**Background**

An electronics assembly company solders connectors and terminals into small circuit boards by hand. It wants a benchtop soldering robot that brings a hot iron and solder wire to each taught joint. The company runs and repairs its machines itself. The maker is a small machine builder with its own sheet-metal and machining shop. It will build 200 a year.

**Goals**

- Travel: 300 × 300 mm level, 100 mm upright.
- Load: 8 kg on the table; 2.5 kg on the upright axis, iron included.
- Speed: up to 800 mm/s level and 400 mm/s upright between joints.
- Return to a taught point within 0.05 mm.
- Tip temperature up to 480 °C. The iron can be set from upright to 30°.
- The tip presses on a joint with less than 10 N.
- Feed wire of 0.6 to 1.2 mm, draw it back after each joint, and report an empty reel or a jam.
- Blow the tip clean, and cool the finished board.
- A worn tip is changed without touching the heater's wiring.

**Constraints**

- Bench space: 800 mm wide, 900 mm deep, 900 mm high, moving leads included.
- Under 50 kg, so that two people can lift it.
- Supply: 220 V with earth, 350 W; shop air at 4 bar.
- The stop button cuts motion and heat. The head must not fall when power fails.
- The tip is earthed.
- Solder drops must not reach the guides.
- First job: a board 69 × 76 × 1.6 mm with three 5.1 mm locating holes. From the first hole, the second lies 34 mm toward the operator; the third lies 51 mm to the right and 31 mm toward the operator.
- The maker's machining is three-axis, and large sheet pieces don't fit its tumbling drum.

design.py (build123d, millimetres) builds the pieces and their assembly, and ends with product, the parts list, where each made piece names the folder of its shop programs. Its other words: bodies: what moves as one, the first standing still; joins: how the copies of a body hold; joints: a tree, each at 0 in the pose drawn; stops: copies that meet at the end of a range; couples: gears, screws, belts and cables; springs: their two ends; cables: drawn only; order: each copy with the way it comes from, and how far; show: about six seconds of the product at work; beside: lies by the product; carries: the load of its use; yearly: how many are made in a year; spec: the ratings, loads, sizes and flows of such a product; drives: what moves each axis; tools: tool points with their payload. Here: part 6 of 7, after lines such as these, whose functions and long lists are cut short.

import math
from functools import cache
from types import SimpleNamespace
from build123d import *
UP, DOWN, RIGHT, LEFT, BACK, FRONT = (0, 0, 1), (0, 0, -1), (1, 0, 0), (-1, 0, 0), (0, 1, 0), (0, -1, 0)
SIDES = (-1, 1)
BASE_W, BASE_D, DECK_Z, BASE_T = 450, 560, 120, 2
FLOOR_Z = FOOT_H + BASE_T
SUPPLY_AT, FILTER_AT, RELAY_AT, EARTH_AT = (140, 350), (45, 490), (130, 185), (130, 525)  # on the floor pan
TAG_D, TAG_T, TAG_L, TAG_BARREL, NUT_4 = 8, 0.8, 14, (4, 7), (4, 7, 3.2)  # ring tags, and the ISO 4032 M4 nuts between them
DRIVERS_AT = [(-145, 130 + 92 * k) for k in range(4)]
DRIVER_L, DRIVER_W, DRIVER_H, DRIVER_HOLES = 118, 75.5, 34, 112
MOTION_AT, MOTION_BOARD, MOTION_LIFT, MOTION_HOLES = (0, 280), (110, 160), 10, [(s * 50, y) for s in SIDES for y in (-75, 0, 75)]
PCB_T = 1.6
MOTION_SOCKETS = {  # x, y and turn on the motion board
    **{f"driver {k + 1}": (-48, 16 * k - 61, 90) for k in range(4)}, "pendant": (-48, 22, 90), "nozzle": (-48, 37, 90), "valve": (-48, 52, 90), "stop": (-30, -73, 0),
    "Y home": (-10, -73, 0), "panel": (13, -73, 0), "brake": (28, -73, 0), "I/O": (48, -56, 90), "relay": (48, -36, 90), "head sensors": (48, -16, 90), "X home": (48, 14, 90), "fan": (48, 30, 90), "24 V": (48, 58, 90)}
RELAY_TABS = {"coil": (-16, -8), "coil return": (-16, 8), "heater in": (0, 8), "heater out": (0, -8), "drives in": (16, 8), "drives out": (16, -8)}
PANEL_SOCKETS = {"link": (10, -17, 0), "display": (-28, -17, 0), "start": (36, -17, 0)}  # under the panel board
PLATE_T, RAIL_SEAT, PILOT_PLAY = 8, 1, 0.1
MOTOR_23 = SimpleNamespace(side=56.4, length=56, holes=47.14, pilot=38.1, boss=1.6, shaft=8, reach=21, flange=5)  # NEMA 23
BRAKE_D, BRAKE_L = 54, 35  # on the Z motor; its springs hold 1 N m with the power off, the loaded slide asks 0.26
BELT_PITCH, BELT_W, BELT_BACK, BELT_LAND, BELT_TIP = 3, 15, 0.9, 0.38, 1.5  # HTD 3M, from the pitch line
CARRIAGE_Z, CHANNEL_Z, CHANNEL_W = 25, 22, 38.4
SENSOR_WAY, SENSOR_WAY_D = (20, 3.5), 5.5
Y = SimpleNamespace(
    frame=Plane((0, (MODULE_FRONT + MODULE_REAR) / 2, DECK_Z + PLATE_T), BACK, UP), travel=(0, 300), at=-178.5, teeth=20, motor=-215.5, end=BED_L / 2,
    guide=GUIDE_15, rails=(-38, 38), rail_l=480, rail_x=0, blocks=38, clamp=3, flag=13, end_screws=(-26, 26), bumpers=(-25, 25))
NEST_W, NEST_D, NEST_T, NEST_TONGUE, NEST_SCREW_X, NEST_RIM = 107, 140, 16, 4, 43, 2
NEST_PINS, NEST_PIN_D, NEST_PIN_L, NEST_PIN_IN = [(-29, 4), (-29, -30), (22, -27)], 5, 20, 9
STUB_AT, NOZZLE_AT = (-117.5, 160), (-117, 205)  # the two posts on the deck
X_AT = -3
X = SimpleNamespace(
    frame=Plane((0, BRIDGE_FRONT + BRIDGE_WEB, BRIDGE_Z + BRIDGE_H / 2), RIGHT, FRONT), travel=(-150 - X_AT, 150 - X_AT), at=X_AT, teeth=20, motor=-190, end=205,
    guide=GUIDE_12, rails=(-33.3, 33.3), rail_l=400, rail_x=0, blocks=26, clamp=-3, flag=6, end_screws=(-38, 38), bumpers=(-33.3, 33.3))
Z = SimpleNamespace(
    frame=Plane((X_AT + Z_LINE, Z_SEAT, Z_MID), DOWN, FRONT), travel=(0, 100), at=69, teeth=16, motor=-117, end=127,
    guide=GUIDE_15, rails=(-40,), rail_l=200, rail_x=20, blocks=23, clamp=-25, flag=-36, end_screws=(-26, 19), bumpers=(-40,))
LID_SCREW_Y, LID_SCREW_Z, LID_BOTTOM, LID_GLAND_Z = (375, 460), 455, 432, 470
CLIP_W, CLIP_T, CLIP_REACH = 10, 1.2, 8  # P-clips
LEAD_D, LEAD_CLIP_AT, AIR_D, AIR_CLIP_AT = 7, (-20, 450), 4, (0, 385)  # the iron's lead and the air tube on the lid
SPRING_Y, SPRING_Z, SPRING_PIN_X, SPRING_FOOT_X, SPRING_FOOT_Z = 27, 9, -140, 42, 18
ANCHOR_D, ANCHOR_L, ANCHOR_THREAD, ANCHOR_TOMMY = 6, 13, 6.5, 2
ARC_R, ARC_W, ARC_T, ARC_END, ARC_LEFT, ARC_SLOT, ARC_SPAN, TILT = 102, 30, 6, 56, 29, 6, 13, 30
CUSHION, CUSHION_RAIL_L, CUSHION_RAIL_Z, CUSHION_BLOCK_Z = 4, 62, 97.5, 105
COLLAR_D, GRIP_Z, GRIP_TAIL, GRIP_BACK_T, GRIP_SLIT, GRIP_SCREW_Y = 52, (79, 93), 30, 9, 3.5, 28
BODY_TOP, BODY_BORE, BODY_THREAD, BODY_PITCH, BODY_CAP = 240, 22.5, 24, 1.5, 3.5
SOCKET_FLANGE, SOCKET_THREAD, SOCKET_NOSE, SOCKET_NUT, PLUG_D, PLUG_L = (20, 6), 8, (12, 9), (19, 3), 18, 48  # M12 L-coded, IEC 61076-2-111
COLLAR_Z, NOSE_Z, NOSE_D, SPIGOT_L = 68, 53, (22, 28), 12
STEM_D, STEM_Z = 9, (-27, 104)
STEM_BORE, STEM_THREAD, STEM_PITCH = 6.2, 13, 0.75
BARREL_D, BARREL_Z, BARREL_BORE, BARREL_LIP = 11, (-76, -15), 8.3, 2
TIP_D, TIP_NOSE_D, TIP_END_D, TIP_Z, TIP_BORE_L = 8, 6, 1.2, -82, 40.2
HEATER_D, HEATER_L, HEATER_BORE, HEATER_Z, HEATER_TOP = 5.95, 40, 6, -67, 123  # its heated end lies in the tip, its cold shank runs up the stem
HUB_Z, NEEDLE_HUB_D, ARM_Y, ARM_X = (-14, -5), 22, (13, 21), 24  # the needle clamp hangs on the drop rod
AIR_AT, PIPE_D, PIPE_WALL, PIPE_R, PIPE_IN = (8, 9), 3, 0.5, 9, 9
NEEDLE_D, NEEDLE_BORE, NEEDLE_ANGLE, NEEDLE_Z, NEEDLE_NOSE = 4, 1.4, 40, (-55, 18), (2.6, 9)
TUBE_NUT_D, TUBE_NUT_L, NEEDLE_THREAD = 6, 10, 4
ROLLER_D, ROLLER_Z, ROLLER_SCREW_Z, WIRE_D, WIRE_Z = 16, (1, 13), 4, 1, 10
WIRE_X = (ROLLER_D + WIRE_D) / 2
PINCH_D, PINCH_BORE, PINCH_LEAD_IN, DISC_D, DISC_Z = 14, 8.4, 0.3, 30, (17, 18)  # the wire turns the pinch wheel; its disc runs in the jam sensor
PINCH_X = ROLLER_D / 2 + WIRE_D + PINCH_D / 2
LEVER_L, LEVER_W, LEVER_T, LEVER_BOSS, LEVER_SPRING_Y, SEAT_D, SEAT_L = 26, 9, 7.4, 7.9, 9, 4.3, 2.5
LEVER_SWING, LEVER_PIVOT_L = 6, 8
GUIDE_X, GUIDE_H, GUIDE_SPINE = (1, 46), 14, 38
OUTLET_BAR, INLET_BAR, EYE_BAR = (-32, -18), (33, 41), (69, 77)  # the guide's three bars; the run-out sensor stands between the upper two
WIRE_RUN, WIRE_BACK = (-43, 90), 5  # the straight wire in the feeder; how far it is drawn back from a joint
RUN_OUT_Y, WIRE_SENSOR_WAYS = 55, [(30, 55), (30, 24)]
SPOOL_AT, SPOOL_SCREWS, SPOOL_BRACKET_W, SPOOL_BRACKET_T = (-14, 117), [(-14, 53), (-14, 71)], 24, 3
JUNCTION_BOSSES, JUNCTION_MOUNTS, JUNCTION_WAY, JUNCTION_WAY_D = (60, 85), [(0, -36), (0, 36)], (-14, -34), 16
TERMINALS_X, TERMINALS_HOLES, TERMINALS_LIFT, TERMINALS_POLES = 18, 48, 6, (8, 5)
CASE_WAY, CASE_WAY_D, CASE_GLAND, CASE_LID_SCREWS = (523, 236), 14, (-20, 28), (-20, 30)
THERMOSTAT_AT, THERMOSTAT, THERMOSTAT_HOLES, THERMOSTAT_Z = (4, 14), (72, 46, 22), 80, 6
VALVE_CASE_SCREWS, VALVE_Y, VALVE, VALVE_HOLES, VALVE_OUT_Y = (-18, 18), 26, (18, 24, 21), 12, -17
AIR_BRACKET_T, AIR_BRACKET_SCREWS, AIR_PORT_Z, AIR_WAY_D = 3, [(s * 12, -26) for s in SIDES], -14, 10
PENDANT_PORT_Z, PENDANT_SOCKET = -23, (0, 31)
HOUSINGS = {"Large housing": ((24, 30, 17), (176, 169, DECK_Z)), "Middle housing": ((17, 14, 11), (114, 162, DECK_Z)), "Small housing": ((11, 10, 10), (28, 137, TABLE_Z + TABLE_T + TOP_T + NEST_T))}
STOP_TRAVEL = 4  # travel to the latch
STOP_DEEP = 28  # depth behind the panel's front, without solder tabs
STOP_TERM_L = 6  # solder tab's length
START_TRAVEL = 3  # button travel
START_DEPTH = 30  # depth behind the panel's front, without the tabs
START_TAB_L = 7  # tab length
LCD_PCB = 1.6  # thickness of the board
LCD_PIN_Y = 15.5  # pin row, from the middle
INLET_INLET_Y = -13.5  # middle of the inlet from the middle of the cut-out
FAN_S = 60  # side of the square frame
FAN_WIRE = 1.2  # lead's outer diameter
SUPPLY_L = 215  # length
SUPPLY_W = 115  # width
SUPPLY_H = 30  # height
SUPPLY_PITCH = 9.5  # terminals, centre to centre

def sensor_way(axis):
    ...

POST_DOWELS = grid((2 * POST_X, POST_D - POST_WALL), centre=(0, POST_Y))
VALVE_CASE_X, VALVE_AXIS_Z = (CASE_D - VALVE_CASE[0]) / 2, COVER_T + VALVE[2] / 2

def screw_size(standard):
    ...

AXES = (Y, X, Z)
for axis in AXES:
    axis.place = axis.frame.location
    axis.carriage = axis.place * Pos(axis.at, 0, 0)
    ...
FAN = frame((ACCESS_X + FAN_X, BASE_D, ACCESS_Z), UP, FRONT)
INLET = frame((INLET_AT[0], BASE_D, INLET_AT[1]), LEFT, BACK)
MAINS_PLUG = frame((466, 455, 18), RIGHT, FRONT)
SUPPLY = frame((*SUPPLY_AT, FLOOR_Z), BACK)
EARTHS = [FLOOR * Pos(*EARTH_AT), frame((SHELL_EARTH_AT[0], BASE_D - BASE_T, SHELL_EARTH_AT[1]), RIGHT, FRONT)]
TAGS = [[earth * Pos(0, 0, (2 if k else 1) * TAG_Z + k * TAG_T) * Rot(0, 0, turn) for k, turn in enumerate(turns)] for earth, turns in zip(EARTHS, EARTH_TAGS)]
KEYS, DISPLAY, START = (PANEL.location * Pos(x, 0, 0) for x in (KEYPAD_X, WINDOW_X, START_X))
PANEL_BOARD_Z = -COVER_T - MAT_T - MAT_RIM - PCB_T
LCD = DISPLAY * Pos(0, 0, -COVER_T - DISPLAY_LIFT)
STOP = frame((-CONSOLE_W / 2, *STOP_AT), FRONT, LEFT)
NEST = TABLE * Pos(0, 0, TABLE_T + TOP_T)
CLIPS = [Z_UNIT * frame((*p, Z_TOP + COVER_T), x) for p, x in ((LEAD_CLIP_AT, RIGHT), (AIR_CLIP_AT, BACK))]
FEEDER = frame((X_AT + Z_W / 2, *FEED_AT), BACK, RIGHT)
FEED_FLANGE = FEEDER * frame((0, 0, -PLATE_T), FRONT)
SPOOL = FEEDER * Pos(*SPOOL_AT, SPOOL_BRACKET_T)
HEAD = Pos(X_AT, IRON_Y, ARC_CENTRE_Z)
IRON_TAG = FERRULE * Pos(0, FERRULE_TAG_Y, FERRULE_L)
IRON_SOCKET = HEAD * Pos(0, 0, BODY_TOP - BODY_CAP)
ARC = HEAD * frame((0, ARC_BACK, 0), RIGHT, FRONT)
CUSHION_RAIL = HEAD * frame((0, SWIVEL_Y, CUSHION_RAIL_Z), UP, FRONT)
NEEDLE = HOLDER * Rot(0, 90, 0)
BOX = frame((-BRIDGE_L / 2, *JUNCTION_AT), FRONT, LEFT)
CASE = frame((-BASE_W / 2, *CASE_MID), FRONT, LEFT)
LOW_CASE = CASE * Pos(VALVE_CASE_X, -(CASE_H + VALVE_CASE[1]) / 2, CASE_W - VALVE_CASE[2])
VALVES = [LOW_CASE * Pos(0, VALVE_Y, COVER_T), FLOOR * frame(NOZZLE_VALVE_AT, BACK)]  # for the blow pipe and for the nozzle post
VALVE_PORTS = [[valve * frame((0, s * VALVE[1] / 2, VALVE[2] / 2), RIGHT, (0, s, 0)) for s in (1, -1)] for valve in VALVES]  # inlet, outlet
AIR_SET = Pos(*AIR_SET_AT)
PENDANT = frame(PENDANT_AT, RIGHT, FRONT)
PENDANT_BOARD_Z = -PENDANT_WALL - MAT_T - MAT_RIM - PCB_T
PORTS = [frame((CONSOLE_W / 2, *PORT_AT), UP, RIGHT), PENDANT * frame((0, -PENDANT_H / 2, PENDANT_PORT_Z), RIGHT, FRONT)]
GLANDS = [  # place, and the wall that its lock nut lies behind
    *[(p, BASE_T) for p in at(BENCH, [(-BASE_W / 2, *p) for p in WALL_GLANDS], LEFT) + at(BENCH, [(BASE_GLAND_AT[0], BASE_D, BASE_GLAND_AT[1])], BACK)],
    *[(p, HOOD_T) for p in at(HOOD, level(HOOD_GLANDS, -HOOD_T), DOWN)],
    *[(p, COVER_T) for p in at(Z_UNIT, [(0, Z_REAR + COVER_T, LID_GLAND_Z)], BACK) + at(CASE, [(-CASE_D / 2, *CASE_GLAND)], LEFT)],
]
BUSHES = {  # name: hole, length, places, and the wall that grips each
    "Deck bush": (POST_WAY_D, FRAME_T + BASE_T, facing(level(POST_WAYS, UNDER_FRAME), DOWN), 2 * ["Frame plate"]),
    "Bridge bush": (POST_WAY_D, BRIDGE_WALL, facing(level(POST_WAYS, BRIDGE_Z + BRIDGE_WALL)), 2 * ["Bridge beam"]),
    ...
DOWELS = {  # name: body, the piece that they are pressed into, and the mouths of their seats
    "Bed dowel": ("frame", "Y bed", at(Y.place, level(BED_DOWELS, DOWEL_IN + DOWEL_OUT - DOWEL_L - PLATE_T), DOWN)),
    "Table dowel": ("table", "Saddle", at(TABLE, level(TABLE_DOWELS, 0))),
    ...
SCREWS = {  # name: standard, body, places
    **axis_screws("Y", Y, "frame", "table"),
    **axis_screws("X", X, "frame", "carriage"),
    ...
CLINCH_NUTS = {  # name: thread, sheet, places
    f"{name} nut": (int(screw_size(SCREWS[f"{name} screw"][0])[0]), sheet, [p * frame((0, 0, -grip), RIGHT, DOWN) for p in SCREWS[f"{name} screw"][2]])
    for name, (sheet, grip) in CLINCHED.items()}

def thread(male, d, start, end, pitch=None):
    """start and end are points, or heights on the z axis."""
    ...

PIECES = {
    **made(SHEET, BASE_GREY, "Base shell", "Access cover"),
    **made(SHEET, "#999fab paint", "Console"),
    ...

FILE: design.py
PIECES["Spring anchor"]["threads"] = [thread(True, 4, -1.5, -ANCHOR_THREAD)]
PIECES["Z plate"]["threads"] = [thread(False, 4, (SPRING_PIN_X, SPRING_Y, 0), (SPRING_PIN_X, SPRING_Y, -PLATE_T))]
PIECES["Z carriage"]["threads"] = [thread(False, 4, (SPRING_FOOT_X, SPRING_Y, SPRING_FOOT_Z), (SPRING_FOOT_X, SPRING_Y, CARRIAGE_Z))]
PIECES["Iron body"]["threads"] = [thread(False, BODY_THREAD, 0, SPIGOT_L, BODY_PITCH)]
PIECES["Iron collar"]["threads"] = [thread(True, BODY_THREAD, GRIP_Z[0] - COLLAR_Z + 3, GRIP_Z[0] - COLLAR_Z + SPIGOT_L, BODY_PITCH)]
PIECES["Iron stem"]["threads"] = [thread(True, STEM_D, 0, STEM_THREAD, STEM_PITCH)]
PIECES["Iron barrel"]["threads"] = [thread(False, STEM_D, BARREL_Z[1] - BARREL_Z[0], BARREL_Z[1] - BARREL_Z[0] - STEM_THREAD, STEM_PITCH)]
PIECES["Needle"]["threads"] = [thread(True, NEEDLE_D, NEEDLE_Z[1], NEEDLE_Z[1] - NEEDLE_THREAD)]
PIECES["Tube nut"]["threads"] = [thread(False, NEEDLE_D, 0, TUBE_NUT_L)]


def one(*names):
    return [f"{name}-1" for name in names]


def several(name, *numbers):
    """Copies by their numbers, or all of a count."""
    return [f"{name}-{k}" for k in (numbers if len(numbers) > 1 else range(1, numbers[0] + 1))]


BODIES = {
    "frame": one("Base shell"),
    "table": one("Saddle", "Belt block", "Belt clamp", "Home flag", "Table", "Nest", "Work board", "Work board parts", "Small housing")
    + several("Y block", 4) + several("Table plate", 4) + several("Nest pin", len(NEST_PINS)) + several("Nest dowel", 2),
    "carriage": one("X carriage", "Yoke", "Z left side", "Z right side", "Z plate", "Z rail", "Z belt", "Z end block", "Z stop", "Z housing", "Z lid", "Spring anchor",
                    "Balance spring", "Feed motor", "Lever pivot", "Pinch spring", "Wire guide", "Spool bracket", "Spool spindle", "Spool collar", "Lead clip", "Tube clip")
    + several("Clip nut", 2) + several("Motor washer", 9, 10, 11, 12) + several("Guide tube", 2)
    + ["Belt block-2", "Belt clamp-2", "Home flag-2", "Z motor-1", "Z brake-1", "Tension block-3", "Tube fitting-1", "Gland-8", "Gland nut-8"]
    + several("X block", 4) + several("Idler inner ring", 5, 6) + several("Sensor", 3, 4, 5) + several("Bumper", 5, 6) + several("Lead bush", 1, 2, 5),
    "slide": one("Z carriage", "Arc bracket") + ["Belt block-3", "Belt clamp-3", "Home flag-3", "Spring anchor-2"] + several("Z block", 2),
    "swivel": one("Swivel plate", "Arc nut", "Cushion rail", "Spring cap", "Cushion spring"),
    "iron": one("Iron clamp", "Cushion block", "Iron body", "Iron collar", "Iron stem", "Heater", "Iron tip", "Iron barrel", "Drop rod", "Needle clamp", "Blow pipe",
                "Blow fitting", "Needle link", "Needle holder", "Needle", "Tube nut", "Cushion stop screw", "Heater shank", "Heater clamp", "Iron earth tag", "Iron socket",
                "Iron socket nut", "Iron plug"),
    "Y rotor": ["Motor rotor-1", "Pulley-1"],
    "X rotor": ["Motor rotor-2", "Pulley-2"],
    "Z rotor": ["Z motor rotor-1", "Z pulley-1"],
    **{f"{name} idler": [f"Idler-{k}", f"Circlip-{k}", *several("Idler outer ring", 2 * k - 1, 2 * k)] for k, name in enumerate("YXZ", 1)},
    "feed rotor": one("Feed motor rotor", "Feed roller"),
    "wire": one("Solder wire"),
    "lever": one("Pinch lever", "Pinch inner ring"),
    "pinch roller": one("Pinch outer ring", "Pinch wheel"),
    "spool": one("Spool", "Spool winding"),
    "start button": one("Start button"),
    "stop button": one("Stop button"),
}
for screw_name, (_, screw_body, screw_places) in SCREWS.items():
    BODIES[screw_body] += several(screw_name, len(screw_places))
for dowel_name, (dowel_body, _, dowel_places) in DOWELS.items():
    BODIES[dowel_body] += several(dowel_name, len(dowel_places))


def spot(place, *point):
    """A point of a place, in the product's frame."""
    return tuple((place * Pos(*point)).position)


def way(place, direction=UP):
    return tuple(Vector(spot(place, *direction)) - place.position)


def hinge(name, on, place, **words):
    return {"name": name, "type": "hinge", "on": on, "moves": name, "at": tuple(place.position), "axis": way(place), **words}


TIP_AT = spot(HEAD, 0, 0, TIP_Z)
Z_ON_WORK = spot(NEST, 0, 0, NEST_T + NEST_RIM + PCB_T)[2] - TIP_AT[2]
JOINTS = [
    {"name": "Y", "type": "slide", "on": "frame", "moves": "table", "at": tuple(Y.carriage.position), "axis": BACK, "range": Y.travel, "after": {"Z": 60}},
    {"name": "X", "type": "slide", "on": "frame", "moves": "carriage", "at": tuple(X.carriage.position), "axis": RIGHT, "range": X.travel},
    {"name": "Z", "type": "slide", "on": "carriage", "moves": "slide", "at": tuple(Z.carriage.position), "axis": UP, "range": Z.travel},
    {"name": "tilt", "type": "hinge", "on": "slide", "moves": "swivel", "at": tuple(ARC.position), "axis": BACK, "range": [0, TILT], "holds_by": one("Swivel plate", "Arc bracket")},
    {"name": "cushion", "type": "slide", "on": "swivel", "moves": "iron", "at": tuple(CUSHION_RAIL.position), "axis": UP, "range": [0, CUSHION]},
    {"name": "feed", "type": "slide", "on": "carriage", "moves": "wire", "at": spot(FEEDER, WIRE_X, 0, WIRE_Z), "axis": DOWN, "range": [-WIRE_BACK, round(math.pi * ROLLER_D)]},
    *[hinge(f"{name} {part}", on, place) for name, axis, on in zip("YXZ", AXES, ("frame", "frame", "carriage")) for part, place in (("rotor", axis.flange), ("idler", axis.idler))],
    hinge("feed rotor", "carriage", FEEDER),
    hinge("lever", "carriage", FEEDER * Pos(PINCH_X, LEVER_L, 0), range=[0, LEVER_SWING]),
    hinge("pinch roller", "lever", FEEDER * Pos(PINCH_X, 0, WIRE_Z)),
    hinge("spool", "carriage", SPOOL),
    *[{"name": name, "type": "slide", "on": "frame", "moves": name, "at": tuple(place.position), "axis": way(place, DOWN), "range": [0, travel]}
      for name, place, travel in (("start button", START, START_TRAVEL), ("stop button", STOP, STOP_TRAVEL))],
]
PULLEYS = ("Pulley-1", "Pulley-2", "Z pulley-1")
MOTORS = (["Motor-1", "Motor rotor-1"], ["Motor-2", "Motor rotor-2"], one("Z motor", "Z motor rotor", "Z brake"))
COUPLES = [
    *[{"follows": f"{name} rotor", "drive": name, "ratio": sense * 360 / (axis.teeth * BELT_PITCH), "between": [pulley, f"Belt clamp-{k}"], "belt": f"{name} belt-1"}
      for k, (name, axis, pulley, sense) in enumerate(zip("YXZ", AXES, PULLEYS, (1, 1, -1)), 1)],
    *[{"follows": f"{name} idler", "drive": f"{name} rotor", "between": [f"Idler-{k}", pulley], "belt": f"{name} belt-1"} for k, (name, pulley) in enumerate(zip("YXZ", PULLEYS), 1)],
    {"follows": "feed", "drive": "feed rotor", "ratio": -math.pi * ROLLER_D / 360, "between": one("Solder wire", "Feed roller"), "friction": True},
    {"follows": "pinch roller", "drive": "feed", "ratio": 360 / (math.pi * PINCH_D), "between": one("Pinch wheel", "Solder wire"), "friction": True},
]


# ---- Order of assembly
def put(names, origin=None, travel=40, **words):
    """One step; a name without a number is the piece's first copy."""
    names = [n if n[0] == "@" or n.rpartition("-")[2].isdigit() else f"{n}-1" for n in ([names] if isinstance(names, str) else names)]
    return [{"put": names, **({"from": origin, "travel": travel} if origin else {}), **words}]


def by_ways(name, places, travel):
    """A step for the copies that look the same way."""
    ways = [tuple(round(v, 4) + 0 for v in way(place)) for place in places]
    return [step for origin in dict.fromkeys(ways) for step in put([f"{name}-{k}" for k, w in enumerate(ways, 1) if w == origin], origin, travel)]


def tighten(*names):
    return [step for name in names for step in by_ways(name, SCREWS[name][2], screw_size(SCREWS[name][0])[1] + 12)]


def clinched(sheet):
    """A sheet piece, and the nuts that are pressed into it."""
    return put(sheet) + [step for name, (_, wall, places) in CLINCH_NUTS.items() if wall == sheet for step in by_ways(name, places, 8)]


def group(name, *steps):
    return [{"group": name, "steps": sum(steps, [])}]


def dowelled(name):
    """A piece with its dowels pressed in, built aside."""
    _, piece, mouths = DOWELS[name]
    return group(piece, put(piece), by_ways(name, mouths, 10))


def drive_steps(name, k):
    """Rails, motor and home sensor of one axis."""
    axis = AXES[k - 1]
    out, behind = way(axis.place), way(axis.place, DOWN)
    return [
        *put(several(f"{name} rail", len(axis.rails)), out, 50), *tighten(f"{name} rail screw"),
        *group(f"{name} motor", put(MOTORS[k - 1]), put(PULLEYS[k - 1], out), tighten(f"{name} pulley screw")),
        *put(f"@{name} motor", behind, 130), *put(several("Motor washer", *range(4 * k - 3, 4 * k + 1)), behind, 55 + BRAKE_L * (axis is Z)), *tighten(f"{name} motor screw"),
        *put(f"Sensor-{k}", out, 50), *tighten(f"{name} sensor screw"), *put(f"Lead bush-{k + 2}", out),
    ]


def idler_steps(name, k):
    out = way(AXES[k - 1].place)
    bearings = [put([f"Idler outer ring-{n}", f"Idler inner ring-{n}"], out, 20) for n in (2 * k - 1, 2 * k)]
    return [
        *group(f"{name} idler", put(f"Idler-{k}"), *bearings, put(f"Circlip-{k}", out, 10)),
        *put(f"Tension block-{k}", out, 50), *tighten(f"{name} lock screw"), *put(f"@{name} idler", out, 50), *tighten(f"{name} idler screw"),
    ]


def carriage_steps(name, k, carriage):
    """A carriage with its belt clamp and flag. One run of the belt lies in the clamp; the loop is laid round its wheels later."""
    axis = AXES[k - 1]
    under = way(axis.place, DOWN)
    return [
        *put(carriage), *group(f"{name} clamp", put(f"Belt block-{k}"), put(f"Belt clamp-{k}", under), tighten(f"{name} belt clamp screw")),
        *put(f"@{name} clamp", under), *tighten(f"{name} belt block screw"), *put(f"Home flag-{k}", under), *tighten(f"{name} flag screw"),
    ]


def gland_steps(*numbers):
    return [step for k in numbers for step in put(f"Gland-{k}", way(GLANDS[k - 1][0]), 15) + put(f"Gland nut-{k}", way(GLANDS[k - 1][0], DOWN), 10)]

def earth_steps(k):
    """The first washer bites into bare metal. The incoming earth is locked under a nut of its own before the other tags go on."""
    before = sum(len(tags) for tags in TAGS[:k - 1])
    first, *others = (f"tag-{before + n + 1}" for n in range(len(TAGS[k - 1])))
    stack = [f"washer-{2 * k - 1}", f"nut-{2 * k - 1}", first, f"washer-{2 * k}", f"nut-{2 * k}", *others, f"lock nut-{k}"]
    return put(f"Earth stud-{k}", way(EARTHS[k - 1], DOWN), 25) + [step for name in stack for step in put(f"Earth {name}", way(EARTHS[k - 1]), 20)]


OUT, IN = way(KEYS), way(KEYS, DOWN)
# A belt lies in its clamp before the clamp is screwed shut, and an idler's lock screw is tightened last, when the jack screw has tensioned the belt
# The iron's socket is wired first, and its nut is tightened when the body is on, so that the leads don't twist
ORDER = sum([
    clinched("Base shell"), put("Frame plate", DOWN, 120), dowelled("Bed dowel"), put("@Y bed", UP), tighten("Bed screw"),
    put(several("Deck bush", 2) + ["Lead bush-6"], DOWN), drive_steps("Y", 1), idler_steps("Y", 1),
    put(several("Y block", 1, 2), FRONT, 70), put(several("Y block", 3, 4), BACK, 420),
    put(["Y front end", "Y rear end"], UP), tighten("Y end screw"), put(several("Bumper", 1, 2), BACK, 11), put(several("Bumper", 3, 4), FRONT, 11),
    group("saddle", carriage_steps("Y", 1, "Saddle"), put(several("Table dowel", 2), UP)), put("@saddle", UP), tighten("Y block screw"), put("Y belt", in_place="threaded"), tighten("Y jack screw"),
    put("Y cover", UP), tighten("Y cover screw"), group("table", put("Table"), put(several("Nest dowel", 2), UP)), put("@table", UP), tighten("Table screw"),
    put(several("Table plate", 4), UP), tighten("Table plate screw"),
    group("nest", put("Nest"), put(several("Nest pin", len(NEST_PINS)), UP)), put("@nest", UP), tighten("Nest screw"),
    put(["Gauge post", "Nozzle post"], UP), tighten("Gauge post screw"), put("Nozzle fitting", DOWN),
    *[group(post, put(post), put(several("Post dowel", k, k + 1), DOWN), put(several("Post dowel", k + 4, k + 5), UP)) + put(f"@{post}", UP) for post, k in (("Left post", 1), ("Right post", 3))],
    tighten("Post foot screw"), put("Bridge beam", UP), tighten("Post head screw"), put(several("Bridge bush", 2), UP, 10), drive_steps("X", 2),
    put(several("X block", 1, 2), LEFT, 230), put(several("X block", 3, 4), RIGHT, 230),
    group("X carriage", carriage_steps("X", 2, "X carriage")), put("@X carriage", RIGHT, 300), tighten("X block screw"),
    idler_steps("X", 2), put("X belt", in_place="threaded"),
    *[group(f"X end {k}", put(f"X end block-{k}"), put(several("X bumper", 2 * k - 1, 2 * k), inward, 15)) + put(f"@X end {k}", outward, 50)
      for k, inward, outward in ((1, RIGHT, LEFT), (2, LEFT, RIGHT))],
    tighten("X end screw", "X jack screw"), put("X strip", FRONT), tighten("Strip screw"),
    put("Bridge left cap", LEFT), put("Bridge right cap", RIGHT), tighten("Bridge cap screw"),
    group("hood", put("Bridge hood"), gland_steps(4, 5, 6, 7)), put("@hood", BACK, 110), tighten("Hood screw"),
    dowelled("Yoke dowel"), put("@Yoke", FRONT), tighten("Yoke screw"),
    group("feeder", put("Z right side"), put(["Feed motor", "Feed motor rotor"], LEFT), tighten("Feed motor screw"), put("Feed roller", RIGHT), tighten("Roller screw"),
          put("Sensor-4", RIGHT), tighten("Wire sensor screw"), put(several("Lead bush", 2), RIGHT), put("Pinch lever", RIGHT), put("Lever pivot", RIGHT),
          group("wire guide", put("Wire guide"), put("Sensor-5", FRONT, 50), tighten("Jam sensor screw"), put("Guide tube-1", RIGHT), tighten("Inlet tube screw")),
          put("@wire guide", RIGHT), tighten("Wire guide screw"), group("pinch wheel", put("Pinch wheel"), put(["Pinch outer ring", "Pinch inner ring"], LEFT, 15)),
          put("@pinch wheel", path=[(0, 0, -6), (0, -4, -4.5), (30, 0, 0)]), tighten("Pinch screw"), put("Pinch spring", BACK), tighten("Pinch setting screw"),
          put("Guide tube-2", DOWN), tighten("Outlet tube screw"), put("Tube fitting-1", DOWN)),
    put("@feeder", RIGHT, 60), dowelled("Z plate dowel"), put("@Z left side", LEFT), tighten("Z side screw"),
    group("Z slide", put("Z plate"), drive_steps("Z", 3), idler_steps("Z", 3), put("Z block-1", DOWN, 140), put("Z block-2", DOWN, 90),
          group("Z carriage", carriage_steps("Z", 3, "Z carriage"), put("Spring anchor-2", BACK)), put("@Z carriage", FRONT), tighten("Z block screw"),
          group("Z end", put("Z end block"), put("Bumper-5", UP)), put("@Z end", DOWN), tighten("Z end screw"),
          group("Z stop", put("Z stop"), put("Bumper-6", DOWN)), put("@Z stop", FRONT), tighten("Z stop screw"),
          put("Z belt", in_place="threaded"), tighten("Z jack screw"), put("Spring anchor-1", FRONT)),
    put("@Z slide", FRONT, 80), tighten("Z plate screw"), put("Balance spring", RIGHT), put("Z housing", FRONT, 70), tighten("Housing screw"),
    group("Z lid", clinched("Z lid"), gland_steps(8)), put("@Z lid", UP, 200), tighten("Z lid screw"), put(["Lead clip", "Tube clip"], UP), tighten("Clip screw"),
    put("Spool bracket", RIGHT), tighten("Spool bracket screw"), put("Spool spindle", RIGHT), tighten("Spindle screw"),
    put(["Spool", "Spool winding"], RIGHT, 50), put("Spool collar", RIGHT), tighten("Spool collar screw"), put("Solder wire", in_place="threaded"),
    put("Arc bracket", FRONT), tighten("Arc screw", "Arc end screw"), put("Arc nut", path=[(0, ARC_T - 0.5, 0), (0, 0, -50)]),
    put("Swivel plate", FRONT), tighten("Tilt screw"), put("Cushion rail", FRONT), tighten("Cushion rail screw"),
    group("iron", put("Iron collar"), put("Iron stem", DOWN), tighten("Stem screw"), put("Drop rod", DOWN), tighten("Drop rod screw"),
          put("Heater clamp", UP), put(["Heater", "Heater shank"], UP, 200), tighten("Heater clamp screw"), put("Iron earth tag", UP), tighten("Iron earth screw"),
          group("iron body", put("Iron body"), put("Iron socket", DOWN, 180), put("Iron socket nut", UP)), put("@iron body", UP, 60),
          put("Needle clamp", DOWN, 65), tighten("Needle clamp screw"), put("Iron tip", DOWN, 45), put("Iron barrel", DOWN, 70),
          put("Blow pipe", DOWN, 12), put("Blow fitting", UP, 20), put("Needle link", FRONT), tighten("Link screw", "Link spare screw"),
          put("Needle holder", FRONT), tighten("Holder screw"), put("Needle", way(NEEDLE), 65), tighten("Needle screw"), put("Tube nut", way(NEEDLE), 15)),
    group("head", put("Iron clamp"), put("Cushion block", BACK), tighten("Cushion block screw"), put("@iron", DOWN, 200), tighten("Iron clamp screw")),
    put("@head", UP, 50), put("Cushion spring", UP), put("Spring cap", UP), tighten("Spring cap screw"), put("Cushion stop screw", UP), put("Iron plug", UP),
    put("Junction box", LEFT), tighten("Junction box screw"), put(["Junction bush", "Terminal strip"], LEFT), tighten("Terminal strip screw"), put("Junction lid", LEFT), tighten("Junction lid screw"),
    group("cases", clinched("Side case"), put(several("Case standoff", 2), RIGHT, 10), gland_steps(9), put("Temperature controller", LEFT, 70), tighten("Thermostat screw"),
          group("valve case", clinched("Valve case"), put("Air outlet bush", RIGHT)), put("@valve case", DOWN), tighten("Valve case screw"), put("Valve case bush", UP, 10),
          group("valve", put("Air valve"), put("Tube fitting-2", UP), put("Tube fitting-3", DOWN)), put("@valve", LEFT), tighten("Valve screw")),
    put(["Case strap", "Case spacer"], LEFT), put("@cases", LEFT), tighten("Side case screw"), put("Case bush", LEFT),
    *[group(lid, clinched(lid)) + put(f"@{lid}", LEFT) + tighten(f"{lid} screw") for lid in ("Side lid", "Valve lid")],
    put("Air bracket", LEFT), tighten("Air bracket screw"), put("Air inlet bush", LEFT),
    group("air set", put(["Regulator", "Regulator bowl", "Gauge dial", "Gauge pointer"]), put("Outlet fitting", RIGHT), put("Hose fitting-1", LEFT), put("Hose fitting-2", BACK)),
    put("@air set", DOWN, 15), put("Regulator nut", UP), put("Regulator knob", UP), put("Cradle", FRONT), tighten("Cradle screw"),
    group("console", clinched("Console"), put(several("Panel weld bush", 4) + several("Display weld bush", 4), IN, 15), put("Display window", IN, 15),
          put(["Display board", "Display bezel", "Display screen", "Display chips"], IN, 20), tighten("Display screw"), put("Keypad film", OUT),
          put("Console key mat", IN, 15), put("Panel board", IN, 15), tighten("Panel board screw"), put(["Start switch", "Start button"], OUT, 45), put("Start nut", IN),
          put(["Stop switch", "Stop button"], LEFT), put("Stop nut", RIGHT), put("Stop contacts", RIGHT, 20), put("D-sub socket-1", RIGHT), put(several("Jack post", 1, 2), RIGHT),
          put(several("Jack nut", 2), LEFT, 15)),
    put("@console", FRONT), tighten("Console screw"), gland_steps(1, 2, 3), put(["Mains inlet", "Mains rocker"], BACK), tighten("Inlet screw"), earth_steps(2),
    group("floor", clinched("Floor pan"), put(several("Board standoff", len(MOTION_HOLES)), DOWN), put(several("Foot", 4), DOWN), put(several("Foot nut", 4), UP), earth_steps(1),
          group("nozzle valve", put("Air valve-2"), put("Valve fitting-1", LEFT), put("Valve fitting-2", RIGHT)), put("@nozzle valve", UP), tighten("Nozzle valve screw"),
          put("Motion board", UP), tighten("Motion board screw"), put(["Power supply", "Terminal cover"], UP), tighten("Supply screw"),
          put(several("Stepper driver", 4) + ["Mains filter", "Stop relay"], UP), tighten("Driver screw", "Filter screw", "Relay screw")),
    put("@floor", DOWN, 70), tighten("Floor pan screw"),
    group("access cover", put("Access cover"), put(["Fan frame", "Fan rotor", "Fan leads"], FRONT), tighten("Fan screw"),
          *[put(several("Fan nut", k, k + 2), path=[(0, -8, 0), (s * 20, 0, 0)]) for k, s in ((1, 1), (2, -1))]),
    put("@access cover", BACK), tighten("Access cover screw"),
    group("pendant", put("Pendant front"), put("Pendant bumper-1", RIGHT), put("Pendant bumper-2", LEFT), put(["Pendant bezel", "Pendant film"], FRONT), put("Pendant key mat", BACK),
          group("pendant board", put("Pendant board"), put("Pendant display", FRONT)), put("@pendant board", BACK),
          group("pendant rear", put("Pendant rear"), put("D-sub socket-2", DOWN), put(several("Jack post", 3, 4), DOWN), put(several("Jack nut", 3, 4), path=[(0, 0, 6), (0, -30, 0)])),
          put("@pendant rear", BACK), tighten("Pendant screw")),
    put("@pendant", UP, 110), put("D-sub plug-1", RIGHT), put("D-sub plug-2", DOWN, 15), put("Cord connector", BACK), put("Mains plug", UP),
    put(["Work board", "Work board parts"], UP), put(["Spare board", "Spare board pins", "Spare board parts"], UP), put(list(HOUSINGS), UP),
], [])

# ---- Cables and tubes
def laid(body, *corners, bend=20):
    """Straight runs between corners, each bent over a length at both sides."""
    points = [Vector(p) for p in corners]
    legs = [b - a for a, b in zip(points, points[1:])]
    room = [leg.length / (1 if k in (0, len(legs) - 1) else 2) for k, leg in enumerate(legs)]
    stations = [(points[0], legs[0])]
    for k, (before, after) in enumerate(zip(legs, legs[1:])):
        reach = min(bend, room[k], room[k + 1])
        stations += [(points[k + 1] - before.normalized() * reach, before), (points[k + 1] + after.normalized() * reach, after)]
    return [(body, *station) for station in stations + [(points[-1], legs[-1])]]


def hung(body, *points):
    """Points of a free span."""
    return [(body, Vector(p), None) for p in points]


def cable(d, finish, *spans):
    stations = sum(spans, [])
    stations = stations[:1] + [b for a, b in zip(stations, stations[1:]) if (b[1] - a[1]).length > 0.5]
    through = []
    for before, (body, point, heading), after in zip(stations[:1] + stations, stations, stations[1:] + stations[-1:]):
        if heading is None:
            heading = sum((leg.normalized() for leg in (point - before[1], after[1] - point) if leg.length), Vector())
        through.append([body, tuple(point), tuple(heading.normalized())])
    return {"d": d, "finish": finish, "through": through}


def twin(span, across):
    """A red and a black core side by side."""
    return [cable(1.3, finish, [(body, point + Vector(across) * (0.7 * s), heading) for body, point, heading in span]) for s, finish in zip(SIDES, (RED, BLACK))]


def gland(k, body="frame", outward=True):
    return laid(body, *[spot(GLANDS[k - 1][0], 0, 0, z) for z in (-8, 25)][::1 if outward else -1])


def clipped(clip, d):
    return laid("carriage", *[spot(clip, 0, y, CLIP_T + d / 2) for y in (CLIP_W, -CLIP_W)])


def rise(x, y, z, top):
    """Straight up from a terminal."""
    return (x, y, z), (x, y, top)


def fall(x, y, z, top):
    return (x, y, top), (x, y, z)


def socket(name, top, along=0):
    x, y, _ = MOTION_SOCKETS[name]
    return rise(MOTION_AT[0] + x, MOTION_AT[1] + y + along, FLOOR_Z + MOTION_LIFT + PCB_T + 2, top)


def driver(k, terminal):
    x, y = DRIVERS_AT[k - 1]
    return x + {"signal": -22, "minus": 9, "plus": 15, "motor": 30}[terminal], y + DRIVER_W / 2 - 1, FLOOR_Z + 30


def relay(tab):
    return RELAY_AT[0] + RELAY_TABS[tab][0], RELAY_AT[1] + RELAY_TABS[tab][1], FLOOR_Z + 43


def supply(k, out):
    """Out of a terminal of the supply: L, N, earth, three times minus, three times plus."""
    x, y, z = spot(SUPPLY, SUPPLY_L / 2 - 5, 3 - SUPPLY_W / 2 + (k + 0.5) * SUPPLY_PITCH, SUPPLY_H - 11)
    return (x, y, z), (x, y + out, z)


def over_supply(k, top):
    start, turn = supply(k, 22)
    return start, turn, (*turn[:2], top)


def to_sensor(axis, behind):
    """From behind an axis' plate to its home sensor."""
    x, y = sensor_way(axis)
    return spot(axis.place, x, y, -behind), spot(axis.place, x, y, 9), spot(axis.place, x - SENSOR_WAY[0] + 3, y, 9)


def tag(stud, k, out):
    """Out of the barrel of a ring tag."""
    return [spot(TAGS[stud][k], TAG_L + x, 0, TAG_BARREL[0] / 2) for x in (-4, out)]


def panel(name, deep):
    x, y, _ = PANEL_SOCKETS[name]
    return spot(KEYS, x, y, PANEL_BOARD_Z - 2), spot(KEYS, x, y, -deep)


BLACK, GREY, RED, BROWN, BLUE, EARTH, TUBE = "black rubber", "#70767c plastic", "red plastic", "brown plastic", "blue plastic", "#9ab820 plastic", "#e8eef0 plastic"
CONTROLLER = [spot(CASE, THERMOSTAT_AT[0] + x, THERMOSTAT_AT[1] - THERMOSTAT[1] / 2, 18) for x in (-28.5, -12, 5, 14)]  # its terminals: supply, heater, signals, valve
LOOM_END = (X_AT, 450, LID_GLAND_Z)
MAT_RESISTOR = laid("frame", (-347, 395, 58), (-375, 380, 39))
MAINS = [
    cable(7, BLACK, laid("frame", spot(INLET, 0, INLET_INLET_Y, 46), spot(INLET, 0, INLET_INLET_Y, 70)),
          hung("frame", (215, 730, 52), (297, 795, 45), (387, 835, 32), (487, 820, 22), (528, 708, 14), (495, 595, 5), (430, 590, 4), (386, 667, 4), (415, 722, 4), (480, 715, 5),
               (512, 640, 12), (470, 562, 5), (400, 590, 12), (352, 715, 5), (405, 805, 5), (470, 770, 8), (535, 722, 12), (556, 716, 55), (505, 710, 97), (452, 700, 55),
               (462, 625, 24)), laid("frame", spot(MAINS_PLUG, 0, 0, -30), spot(MAINS_PLUG, 0, 0, 0))),
    # two links lead from the inlet, the live one behind its fuse, to the two poles of its switch
    cable(2.5, BROWN, laid("frame", (182, 528, 50.5), (182, 515, 50.5), (171, 515, 76.5), (171, 528, 76.5), bend=13)),
    cable(2.5, BLUE, laid("frame", (168, 528, 50.5), (168, 510, 50.5), (179, 510, 76.5), (179, 528, 76.5), bend=13)),
    cable(2.5, BROWN, laid("frame", (171, 528, 83.5), (171, 508, 83.5), (110, 508, 70), (85, 536, 50), (57, 536, 35.4), (57, 520, 35.4), bend=14)),
    cable(2.5, BLUE, laid("frame", (179, 528, 83.5), (179, 503, 83.5), (105, 503, 74), (75, 542, 54), (33, 542, 35.4), (33, 520, 35.4), bend=14)),
    cable(2.5, EARTH, laid("frame", *tag(0, 0, 24), (175, 498, 54.5), (175, 528, 54.5), bend=14)),
    cable(2.5, EARTH, laid("frame", *tag(0, 1, 18), *supply(2, 40)[::-1], bend=14)),
    cable(2.5, EARTH, laid("frame", *tag(0, 2, 14), (88, 548, 29), (45, 548, 35.4), (45, 520, 35.4), bend=14)),
    cable(2.5, EARTH, laid("frame", *tag(0, 3, 30), *tag(1, 0, 24)[::-1], bend=14)),
    cable(2.5, BROWN, laid("frame", *supply(0, 34), (86, 486, 35), (76, 440, 35.4), (57, 440, 35.4), (57, 460, 35.4), bend=14)),
    cable(2.5, BLUE, laid("frame", *supply(1, 38), (82, 490, 40), (74, 432, 40), (33, 432, 35.4), (33, 460, 35.4), bend=14)),
]
POWER = [
    cable(3, RED, laid("frame", *over_supply(6, 76), *fall(*relay("drives in"), 76), bend=14)),
    cable(3, RED, laid("frame", *over_supply(7, 76), *fall(*relay("heater in"), 76), bend=14)),
    cable(2, RED, laid("frame", *over_supply(8, 60), *socket("24 V", 60, -2)[::-1], bend=12)),
    cable(2, BLACK, laid("frame", *over_supply(5, 64), *socket("24 V", 64, 2)[::-1], bend=12)),
    cable(3, RED, laid("frame", *rise(*relay("drives out"), 84), *fall(*driver(1, "plus"), 84), bend=14)),
    cable(3, BLACK, laid("frame", *over_supply(4, 70), *fall(*driver(4, "minus"), 70), bend=14)),
    *[cable(3, finish, laid("frame", *rise(*driver(k, pole), 62), *fall(*driver(k + 1, pole), 62), bend=14)) for k in (1, 2, 3) for pole, finish in (("plus", RED), ("minus", BLACK))],
    *[cable(3, finish, laid("frame", *start, (-150, y - 30, start[-1][2]), (x, y, start[-1][2]), (x, y, 200), (x, CASE_WAY[0] + y - 532, CASE_WAY[1]),
                            *fall(CONTROLLER[0][0], CONTROLLER[0][1] + y - 532, CONTROLLER[0][2], CASE_WAY[1]), bend=13))
      for finish, start, x, y in ((RED, rise(*relay("heater out"), 94), -203, 529), (BLACK, over_supply(3, 90), -203, 535))],
]
MOTOR_LEADS = [
    cable(5, BLACK, laid("frame", *rise(*driver(1, "motor"), 69.5), spot(Y.flange, 95, 0, -50.5), spot(Y.flange, 34.2, 0, -50.5))),
    cable(6, BLACK, laid("frame", *rise(*driver(2, "motor"), 80), (-185, 340, 80), (-168, 500, 80), (-168, 540, 80), bend=26), gland(3),
          hung("frame", (-180, 622, 105), (-189, 635, 169), (-174, 640, 233), (-151, 645, 299), (-108, 646, 360)), gland(5, outward=False),
          laid("frame", (-85, 576, 374), (-85, 548, 374), (-135, 570.5, 374), spot(X.flange, 34.2, 0, -50.5), bend=28)),
    # the head's loom: Z motor and brake, feed motor, Z home and both wire sensors
    *[cable(4, BLACK, laid("frame", *rise(*driver(k, "motor"), 84), (60, 430 + 4 * k, 84), (100, 445, 84))) for k in (3, 4)],
    cable(3, GREY, laid("frame", *socket("head sensors", 84), (70, 433, 84), (100, 445, 84))),
    cable(3, BLACK, laid("frame", *socket("brake", 80), (70, 426, 80), (100, 445, 84))),
    cable(9, BLACK, laid("frame", (100, 445, 84), (200, 475, 84), (200, 535, 84), (200, 535, 345), (150, 536, 387), (150, 576, 387), bend=30), gland(7),
          hung("frame", (180, 670, 405), (172, 725, 432), (120, 735, 450), (65, 690, 454)), hung("carriage", (4, 570, 466)), gland(8, "carriage", False),
          laid("carriage", (X_AT, 468, LID_GLAND_Z), LOOM_END)),
    cable(4, BLACK, laid("carriage", LOOM_END, spot(Z.flange, 119, 0, -50.5), spot(Z.flange, 34.2, 0, -50.5))),
    cable(3, BLACK, laid("carriage", LOOM_END, *[spot(Z.flange, x, 0, z - MOTOR_23.length - BRAKE_L) for x, z in ((95, -22), (18, -22), (18, 0))], bend=12)),
    cable(4, BLACK, laid("carriage", LOOM_END, spot(FEED_FLANGE, 60, 0, -34.5), spot(FEED_FLANGE, 27.2, 0, -34.5))),
    cable(2, GREY, laid("carriage", LOOM_END, *to_sensor(Z, 40), bend=9)),
    *[cable(2, GREY, laid("carriage", LOOM_END, *[spot(FEEDER, *p) for p in ((x, -40, -30), (x, y, -30), (x, y, end[2]), end)], bend=8))
      for (x, y), end in zip(WIRE_SENSOR_WAYS, ((WIRE_X + 4.5, RUN_OUT_Y, 7), (GUIDE_SPINE - 8, 3, DISC_Z[0] - 3)))],
]
SIGNALS = [
    *[cable(3, GREY, laid("frame", *socket(f"driver {k}", 56 + 4 * k), *fall(*driver(k, "signal"), 74))) for k in (1, 2, 3, 4)],
    cable(2, GREY, laid("frame", *socket("Y home", 70), *to_sensor(Y, 58), bend=9)),
    cable(2, GREY, laid("frame", *socket("X home", 92), (197, 527, 92), (197, 527, 340), (120, 530, 395), *to_sensor(X, 18), bend=9)),
    *[cable(1.5, finish, laid("frame", *socket("relay", 74, pin), *fall(*relay(tab), 74), bend=13)) for finish, pin, tab in ((RED, -2.5, "coil"), (BLACK, 0, "coil return"), (GREY, 2.5, "drives out"))],
    *twin(laid("frame", *socket("nozzle", 52), (-70, 400, 40), spot(VALVES[1], -50, 0, 12), spot(VALVES[1], -23, 0, 12), bend=13), RIGHT),
    cable(4, GREY, laid("frame", *socket("fan", 66), spot(FAN, 0, -90, 60), spot(FAN, 0, -60, FAN_WIRE + 2), spot(FAN, 0, -FAN_S / 2 - 12, FAN_WIRE + 1))),
    cable(4, GREY, laid("frame", *socket("stop", 58), (-60, 40, 58), spot(STOP, 0, 0, -80), spot(STOP, 0, 0, -STOP_DEEP - STOP_TERM_L + 2))),
    cable(4, GREY, laid("frame", *socket("panel", 52), (60, 60, 50), *panel("link", 38)[::-1])),
    cable(4, GREY, laid("frame", *socket("I/O", 56), (80, 100, 50), (110, -31, 32), spot(PORTS[0], 0, 0, -50), spot(PORTS[0], 0, 0, -9))),
    cable(3, GREY, laid("frame", *panel("display", 30), spot(LCD, -13, LCD_PIN_Y, -19), spot(LCD, -13, LCD_PIN_Y, -LCD_PCB), bend=14)),
    cable(4, GREY, laid("frame", *panel("start", 49), spot(START, -3, 0, -49), spot(START, -3, 0, -START_DEPTH - START_TAB_L), bend=12)),
    cable(4, GREY, laid("frame", spot(PORTS[1], 0, 0, -9), *[spot(PENDANT, *p) for p in fall(*PENDANT_SOCKET, PENDANT_BOARD_Z - 2, PENDANT_PORT_Z)], bend=13)),
    cable(3, GREY, laid("frame", *socket("valve", 86), (-150, 490, 86), (-197, 532, 86), (-197, 532, 200), (-197, CASE_WAY[0], CASE_WAY[1] - 4),
                        (CONTROLLER[2][0], CASE_WAY[0], CASE_WAY[1] - 4), *fall(*CONTROLLER[2], CASE_WAY[1] - 4), bend=13)),
    *twin(laid("frame", CONTROLLER[3], (*CONTROLLER[3][:2], 230), *[spot(LOW_CASE, *p) for p in ((-5, 75, 16), (-5, 52, 16), (-18, 48, 12), (-18, VALVE_Y + 11, 12))], bend=9), RIGHT),
    cable(5, GREY, laid("frame", *socket("pendant", 60), (-100, 395, 58), (-180, 395, 55), (-216, 395, 55)), gland(1),  # 1.5 m of it lie on the bench
          hung("frame", (-270, 402, 36), (-282, 440, 5), (-288, 560, 3), (-275, 700, 3), (-190, 780, 3), (-20, 790, 3), (60, 740, 3), (-10, 690, 3), (-170, 690, 3), (-252, 620, 3),
               (-262, 500, 4), (-259, 440, 20), (-258, 428, 62)), laid("frame", spot(PORTS[1], 0, 0, 50), spot(PORTS[1], 0, 0, 39))),
    cable(6, "#3c4248 plastic", laid("frame", spot(PORTS[0], 0, 0, 39), spot(PORTS[0], 0, 0, 41)), hung("frame", (265, -35, 34), (310, -42, 6), (360, -45, 3))),  # to the line's I/O
    # the earth lead of the operator's bench mat, and its moulded resistor
    cable(4, GREY, hung("frame", spot(SCREWS["Valve lid screw"][2][2], 0, 0, 2), (-283, 434, 97), (-313, 420, 74)), MAT_RESISTOR, hung("frame", (-396, 368, 24), (-440, 350, 3))),
    cable(13, GREY, MAT_RESISTOR),
]
HEATER_LEADS = [
    cable(4, BLACK, laid("frame", CONTROLLER[1], (CONTROLLER[1][0], CONTROLLER[1][1], 234), spot(GLANDS[8][0], 0, 0, -18), spot(GLANDS[8][0], 0, 0, -8))),
    cable(10, BLACK, gland(9), hung("frame", (-285, 628, 232), (-340, 630, 246), (-352, 624, 290), (-308, 624, 312), (-230, 645, 332), (-160, 655, 347)), gland(4, outward=False)),  # conduit
    *[cable(4, BLACK, laid("frame", spot(GLANDS[k][0], 0, 0, -8), spot(GLANDS[k][0], 0, 0, -36 + aside), *[spot(BOX, *p) for p in (
        (JUNCTION_WAY[0] - aside, JUNCTION_WAY[1], -70), (JUNCTION_WAY[0] - aside, JUNCTION_WAY[1], 16), (-12, y, 14), (TERMINALS_X - 8, y, 14))], bend=17))
      for k, aside, y in ((3, 3, 16), (5, -3, 8))],
    cable(2.5, EARTH, laid("frame", *tag(1, 1, 16), (80, 530, 82), (-150, 500, 82), (-198, 527, 82), (-198, 527, 338),
                           *[spot(BOX, JUNCTION_WAY[0], JUNCTION_WAY[1] + 4.5, z) for z in (-30, 14)], spot(BOX, -12, 0, 14), spot(BOX, TERMINALS_X - 8, 0, 14), bend=11)),
    cable(LEAD_D, BLACK, gland(6), hung("frame", (-80, 650, 372), (-122, 640, 443), (-116, 630, 497), (-105, 680, 690)), clipped(CLIPS[0], LEAD_D), hung("iron", (-10, 270, 700)),
          laid("iron", *[spot(IRON_SOCKET, 0, 0, SOCKET_THREAD + PLUG_L + z) for z in (25, 0)])),
    cable(4, BROWN, laid("iron", spot(IRON_SOCKET, 0, 0, -SOCKET_FLANGE[1]), spot(HEAD, 0, 0, HEATER_TOP))),
    cable(2, EARTH, laid("iron", spot(IRON_SOCKET, 3, -3, -SOCKET_FLANGE[1]), spot(IRON_TAG, 4.6, 0, 8))),
]
TUBES = [
    cable(AIR_D, TUBE, laid("frame", spot(AIR_SET, 24, 0, AIR_PORT_Z), (-266, 471, 254), spot(LOW_CASE, 0, VALVE_Y + 17, VALVE_AXIS_Z), bend=16)),
    cable(AIR_D, TUBE, laid("frame", *[spot(LOW_CASE, 0, y, z) for y, z in ((VALVE_Y - 17, VALVE_AXIS_Z), (VALVE_OUT_Y, VALVE_AXIS_Z), (VALVE_OUT_Y, -6))], bend=16),
          hung("frame", (-222, 460, 124), (-195, 442, 130), (-144, 430, 161), (-111, 430, 213)), hung("carriage", (-97, 430, 400), (-90, 425, 485), (-82, 400, 600), (-50, 387, 633)), clipped(CLIPS[1], AIR_D),
          hung("carriage", (75, 365, 630)), hung("iron", (109, 250, 477), (92, 250, 378), (55, 245, 325), (20, 240, 292)), laid("iron", spot(HEAD, *AIR_AT, HUB_Z[1] + 20), spot(HEAD, *AIR_AT, HUB_Z[1] + 11))),
    # the feed tube is PTFE, 4 x 1.5: in its bends the wire loses 1.3, which each draw-back adds
    cable(4, TUBE, laid("carriage", spot(FEEDER, WIRE_X, OUTLET_BAR[0] - 3.5, WIRE_Z), spot(FEEDER, WIRE_X, OUTLET_BAR[0] - 62, WIRE_Z)), hung("carriage", (85, 400, 399)),
          hung("iron", (129, 290, 292), (104, 246, 250)), laid("iron", spot(NEEDLE, 0, 0, NEEDLE_Z[1] + 10), spot(NEEDLE, 0, 0, NEEDLE_Z[1]))),
    cable(WIRE_D, "tin", laid("carriage", spot(FEEDER, WIRE_X, SPOOL_AT[1], WIRE_Z), spot(FEEDER, WIRE_X, WIRE_RUN[1], WIRE_Z))),
    cable(6, BLACK, laid("frame", spot(AIR_SET, 0, 22, AIR_PORT_Z), spot(AIR_SET, 0, 58, AIR_PORT_Z), (-334, 529, 225), bend=25),
          hung("frame", (-338, 520, 177), (-326, 500, 121), (-303, 472, 78), (-276, 453, 57)), gland(2, outward=False),
          laid("frame", (-216, 450, 55), (-190, 450, 55), *[spot(VALVE_PORTS[1][0], 0, 0, z) for z in (42, 5)], bend=26)),
    cable(6, BLACK, laid("frame", *[spot(VALVE_PORTS[1][1], 0, 0, z) for z in (5, 45)], (-33, 440, 100), (-170, 390, 100), (-170, 260, 76), *fall(*NOZZLE_AT, DECK_Z - 7, 76), bend=26)),
    # the nozzle's bendable tube is cemented into its post
    cable(2.4, TUBE, laid("frame", *rise(*NOZZLE_AT, DECK_Z + 42, DECK_Z + 52)), hung("frame", (-106, 203, 183), (-86, 191, 195), (-55, 163, 206), (-24, 124, 212), (-9, 84, 212), (-4, 62, 209))),
    cable(5, "#cfc8b0 plastic", hung("frame", spot(AIR_SET, 0, 0, -93), (-337, 471, 122), (-354, 471, 59))),  # the bowl's drain
    cable(1, TUBE, hung("frame", (188, 160, 124), (213, 132, 121), (230, 103, 121), (239, 80, 121))),  # a lead of the loose housing
]


product = {
    "name": "Benchtop automatic soldering robot",
    "yearly": 200,
    "pieces": PIECES,
    "bodies": BODIES,
    "joins": [
        *[[bush, "Console-1", "weld"] for bush in several("Panel weld bush", 4) + several("Display weld bush", 4)],  # stud welds
        *[[pin, "Nest-1", "press"] for pin in several("Nest pin", len(NEST_PINS))],
        *[[pin, "Table-1", "press"] for pin in several("Nest dowel", 2)],
        *[[pin, f"{piece}-1", "press"] for name, (_, piece, mouths) in DOWELS.items() for pin in several(name, len(mouths))],
        ["Pinch outer ring-1", "Pinch wheel-1", "press"],
        *[[f"Post dowel-{k}", "Left post-1" if x < 0 else "Right post-1", "press"] for k, (x, _) in enumerate(2 * POST_DOWELS, 1)],
        *[[f"Idler outer ring-{k}", f"Idler-{(k + 1) // 2}", "press"] for k in range(1, 7)],
        *[[nut, f"{sheet}-1", "press"] for name, (_, sheet, places) in CLINCH_NUTS.items() for nut in several(name, len(places))],
        *[[post, "Floor pan-1", "press"] for post in several("Board standoff", len(MOTION_HOLES))],
        *[[post, "Side case-1", "press"] for post in several("Case standoff", 2)],
        *[[f"D-sub plug-{k}", f"D-sub socket-{k}", "press"] for k in (1, 2)],  # pushed on by hand and held by their thumb screws
        ["Cord connector-1", "Mains inlet-1", "press"],  # held by its sprung contacts, and pulled out by hand
        *[[f"{name}-{k}", f"{wall}-1", "press"] for name, (*_, walls) in BUSHES.items() for k, wall in enumerate(walls, 1)],  # their shanks are barbed
        ["Blow pipe-1", "Needle clamp-1", "glue"],  # high-temperature cement
        *[[piece, "Console-1", "glue"] for piece in one("Display window", "Keypad film")],
        *[[piece, "Pendant front-1", "glue"] for piece in one("Pendant bezel", "Pendant film") + several("Pendant bumper", 2)],
        ["Pendant display-1", "Pendant board-1", "glue"],
        *[[f"{board} parts-1", f"{board}-1", "solder"] for board in ("Work board", "Spare board")],
        ["Pendant rear-1", "Cradle-1", "rests"],  # it hangs by its waist, and lifts out
        *[[piece, "Nest-1", "rests"] for piece in one("Work board", "Small housing")],
        *[[piece, "Base shell-1", "rests"] for piece in one("Spare board pins", "Large housing", "Middle housing")],
    ],
    "joints": JOINTS,
    "couples": COUPLES,
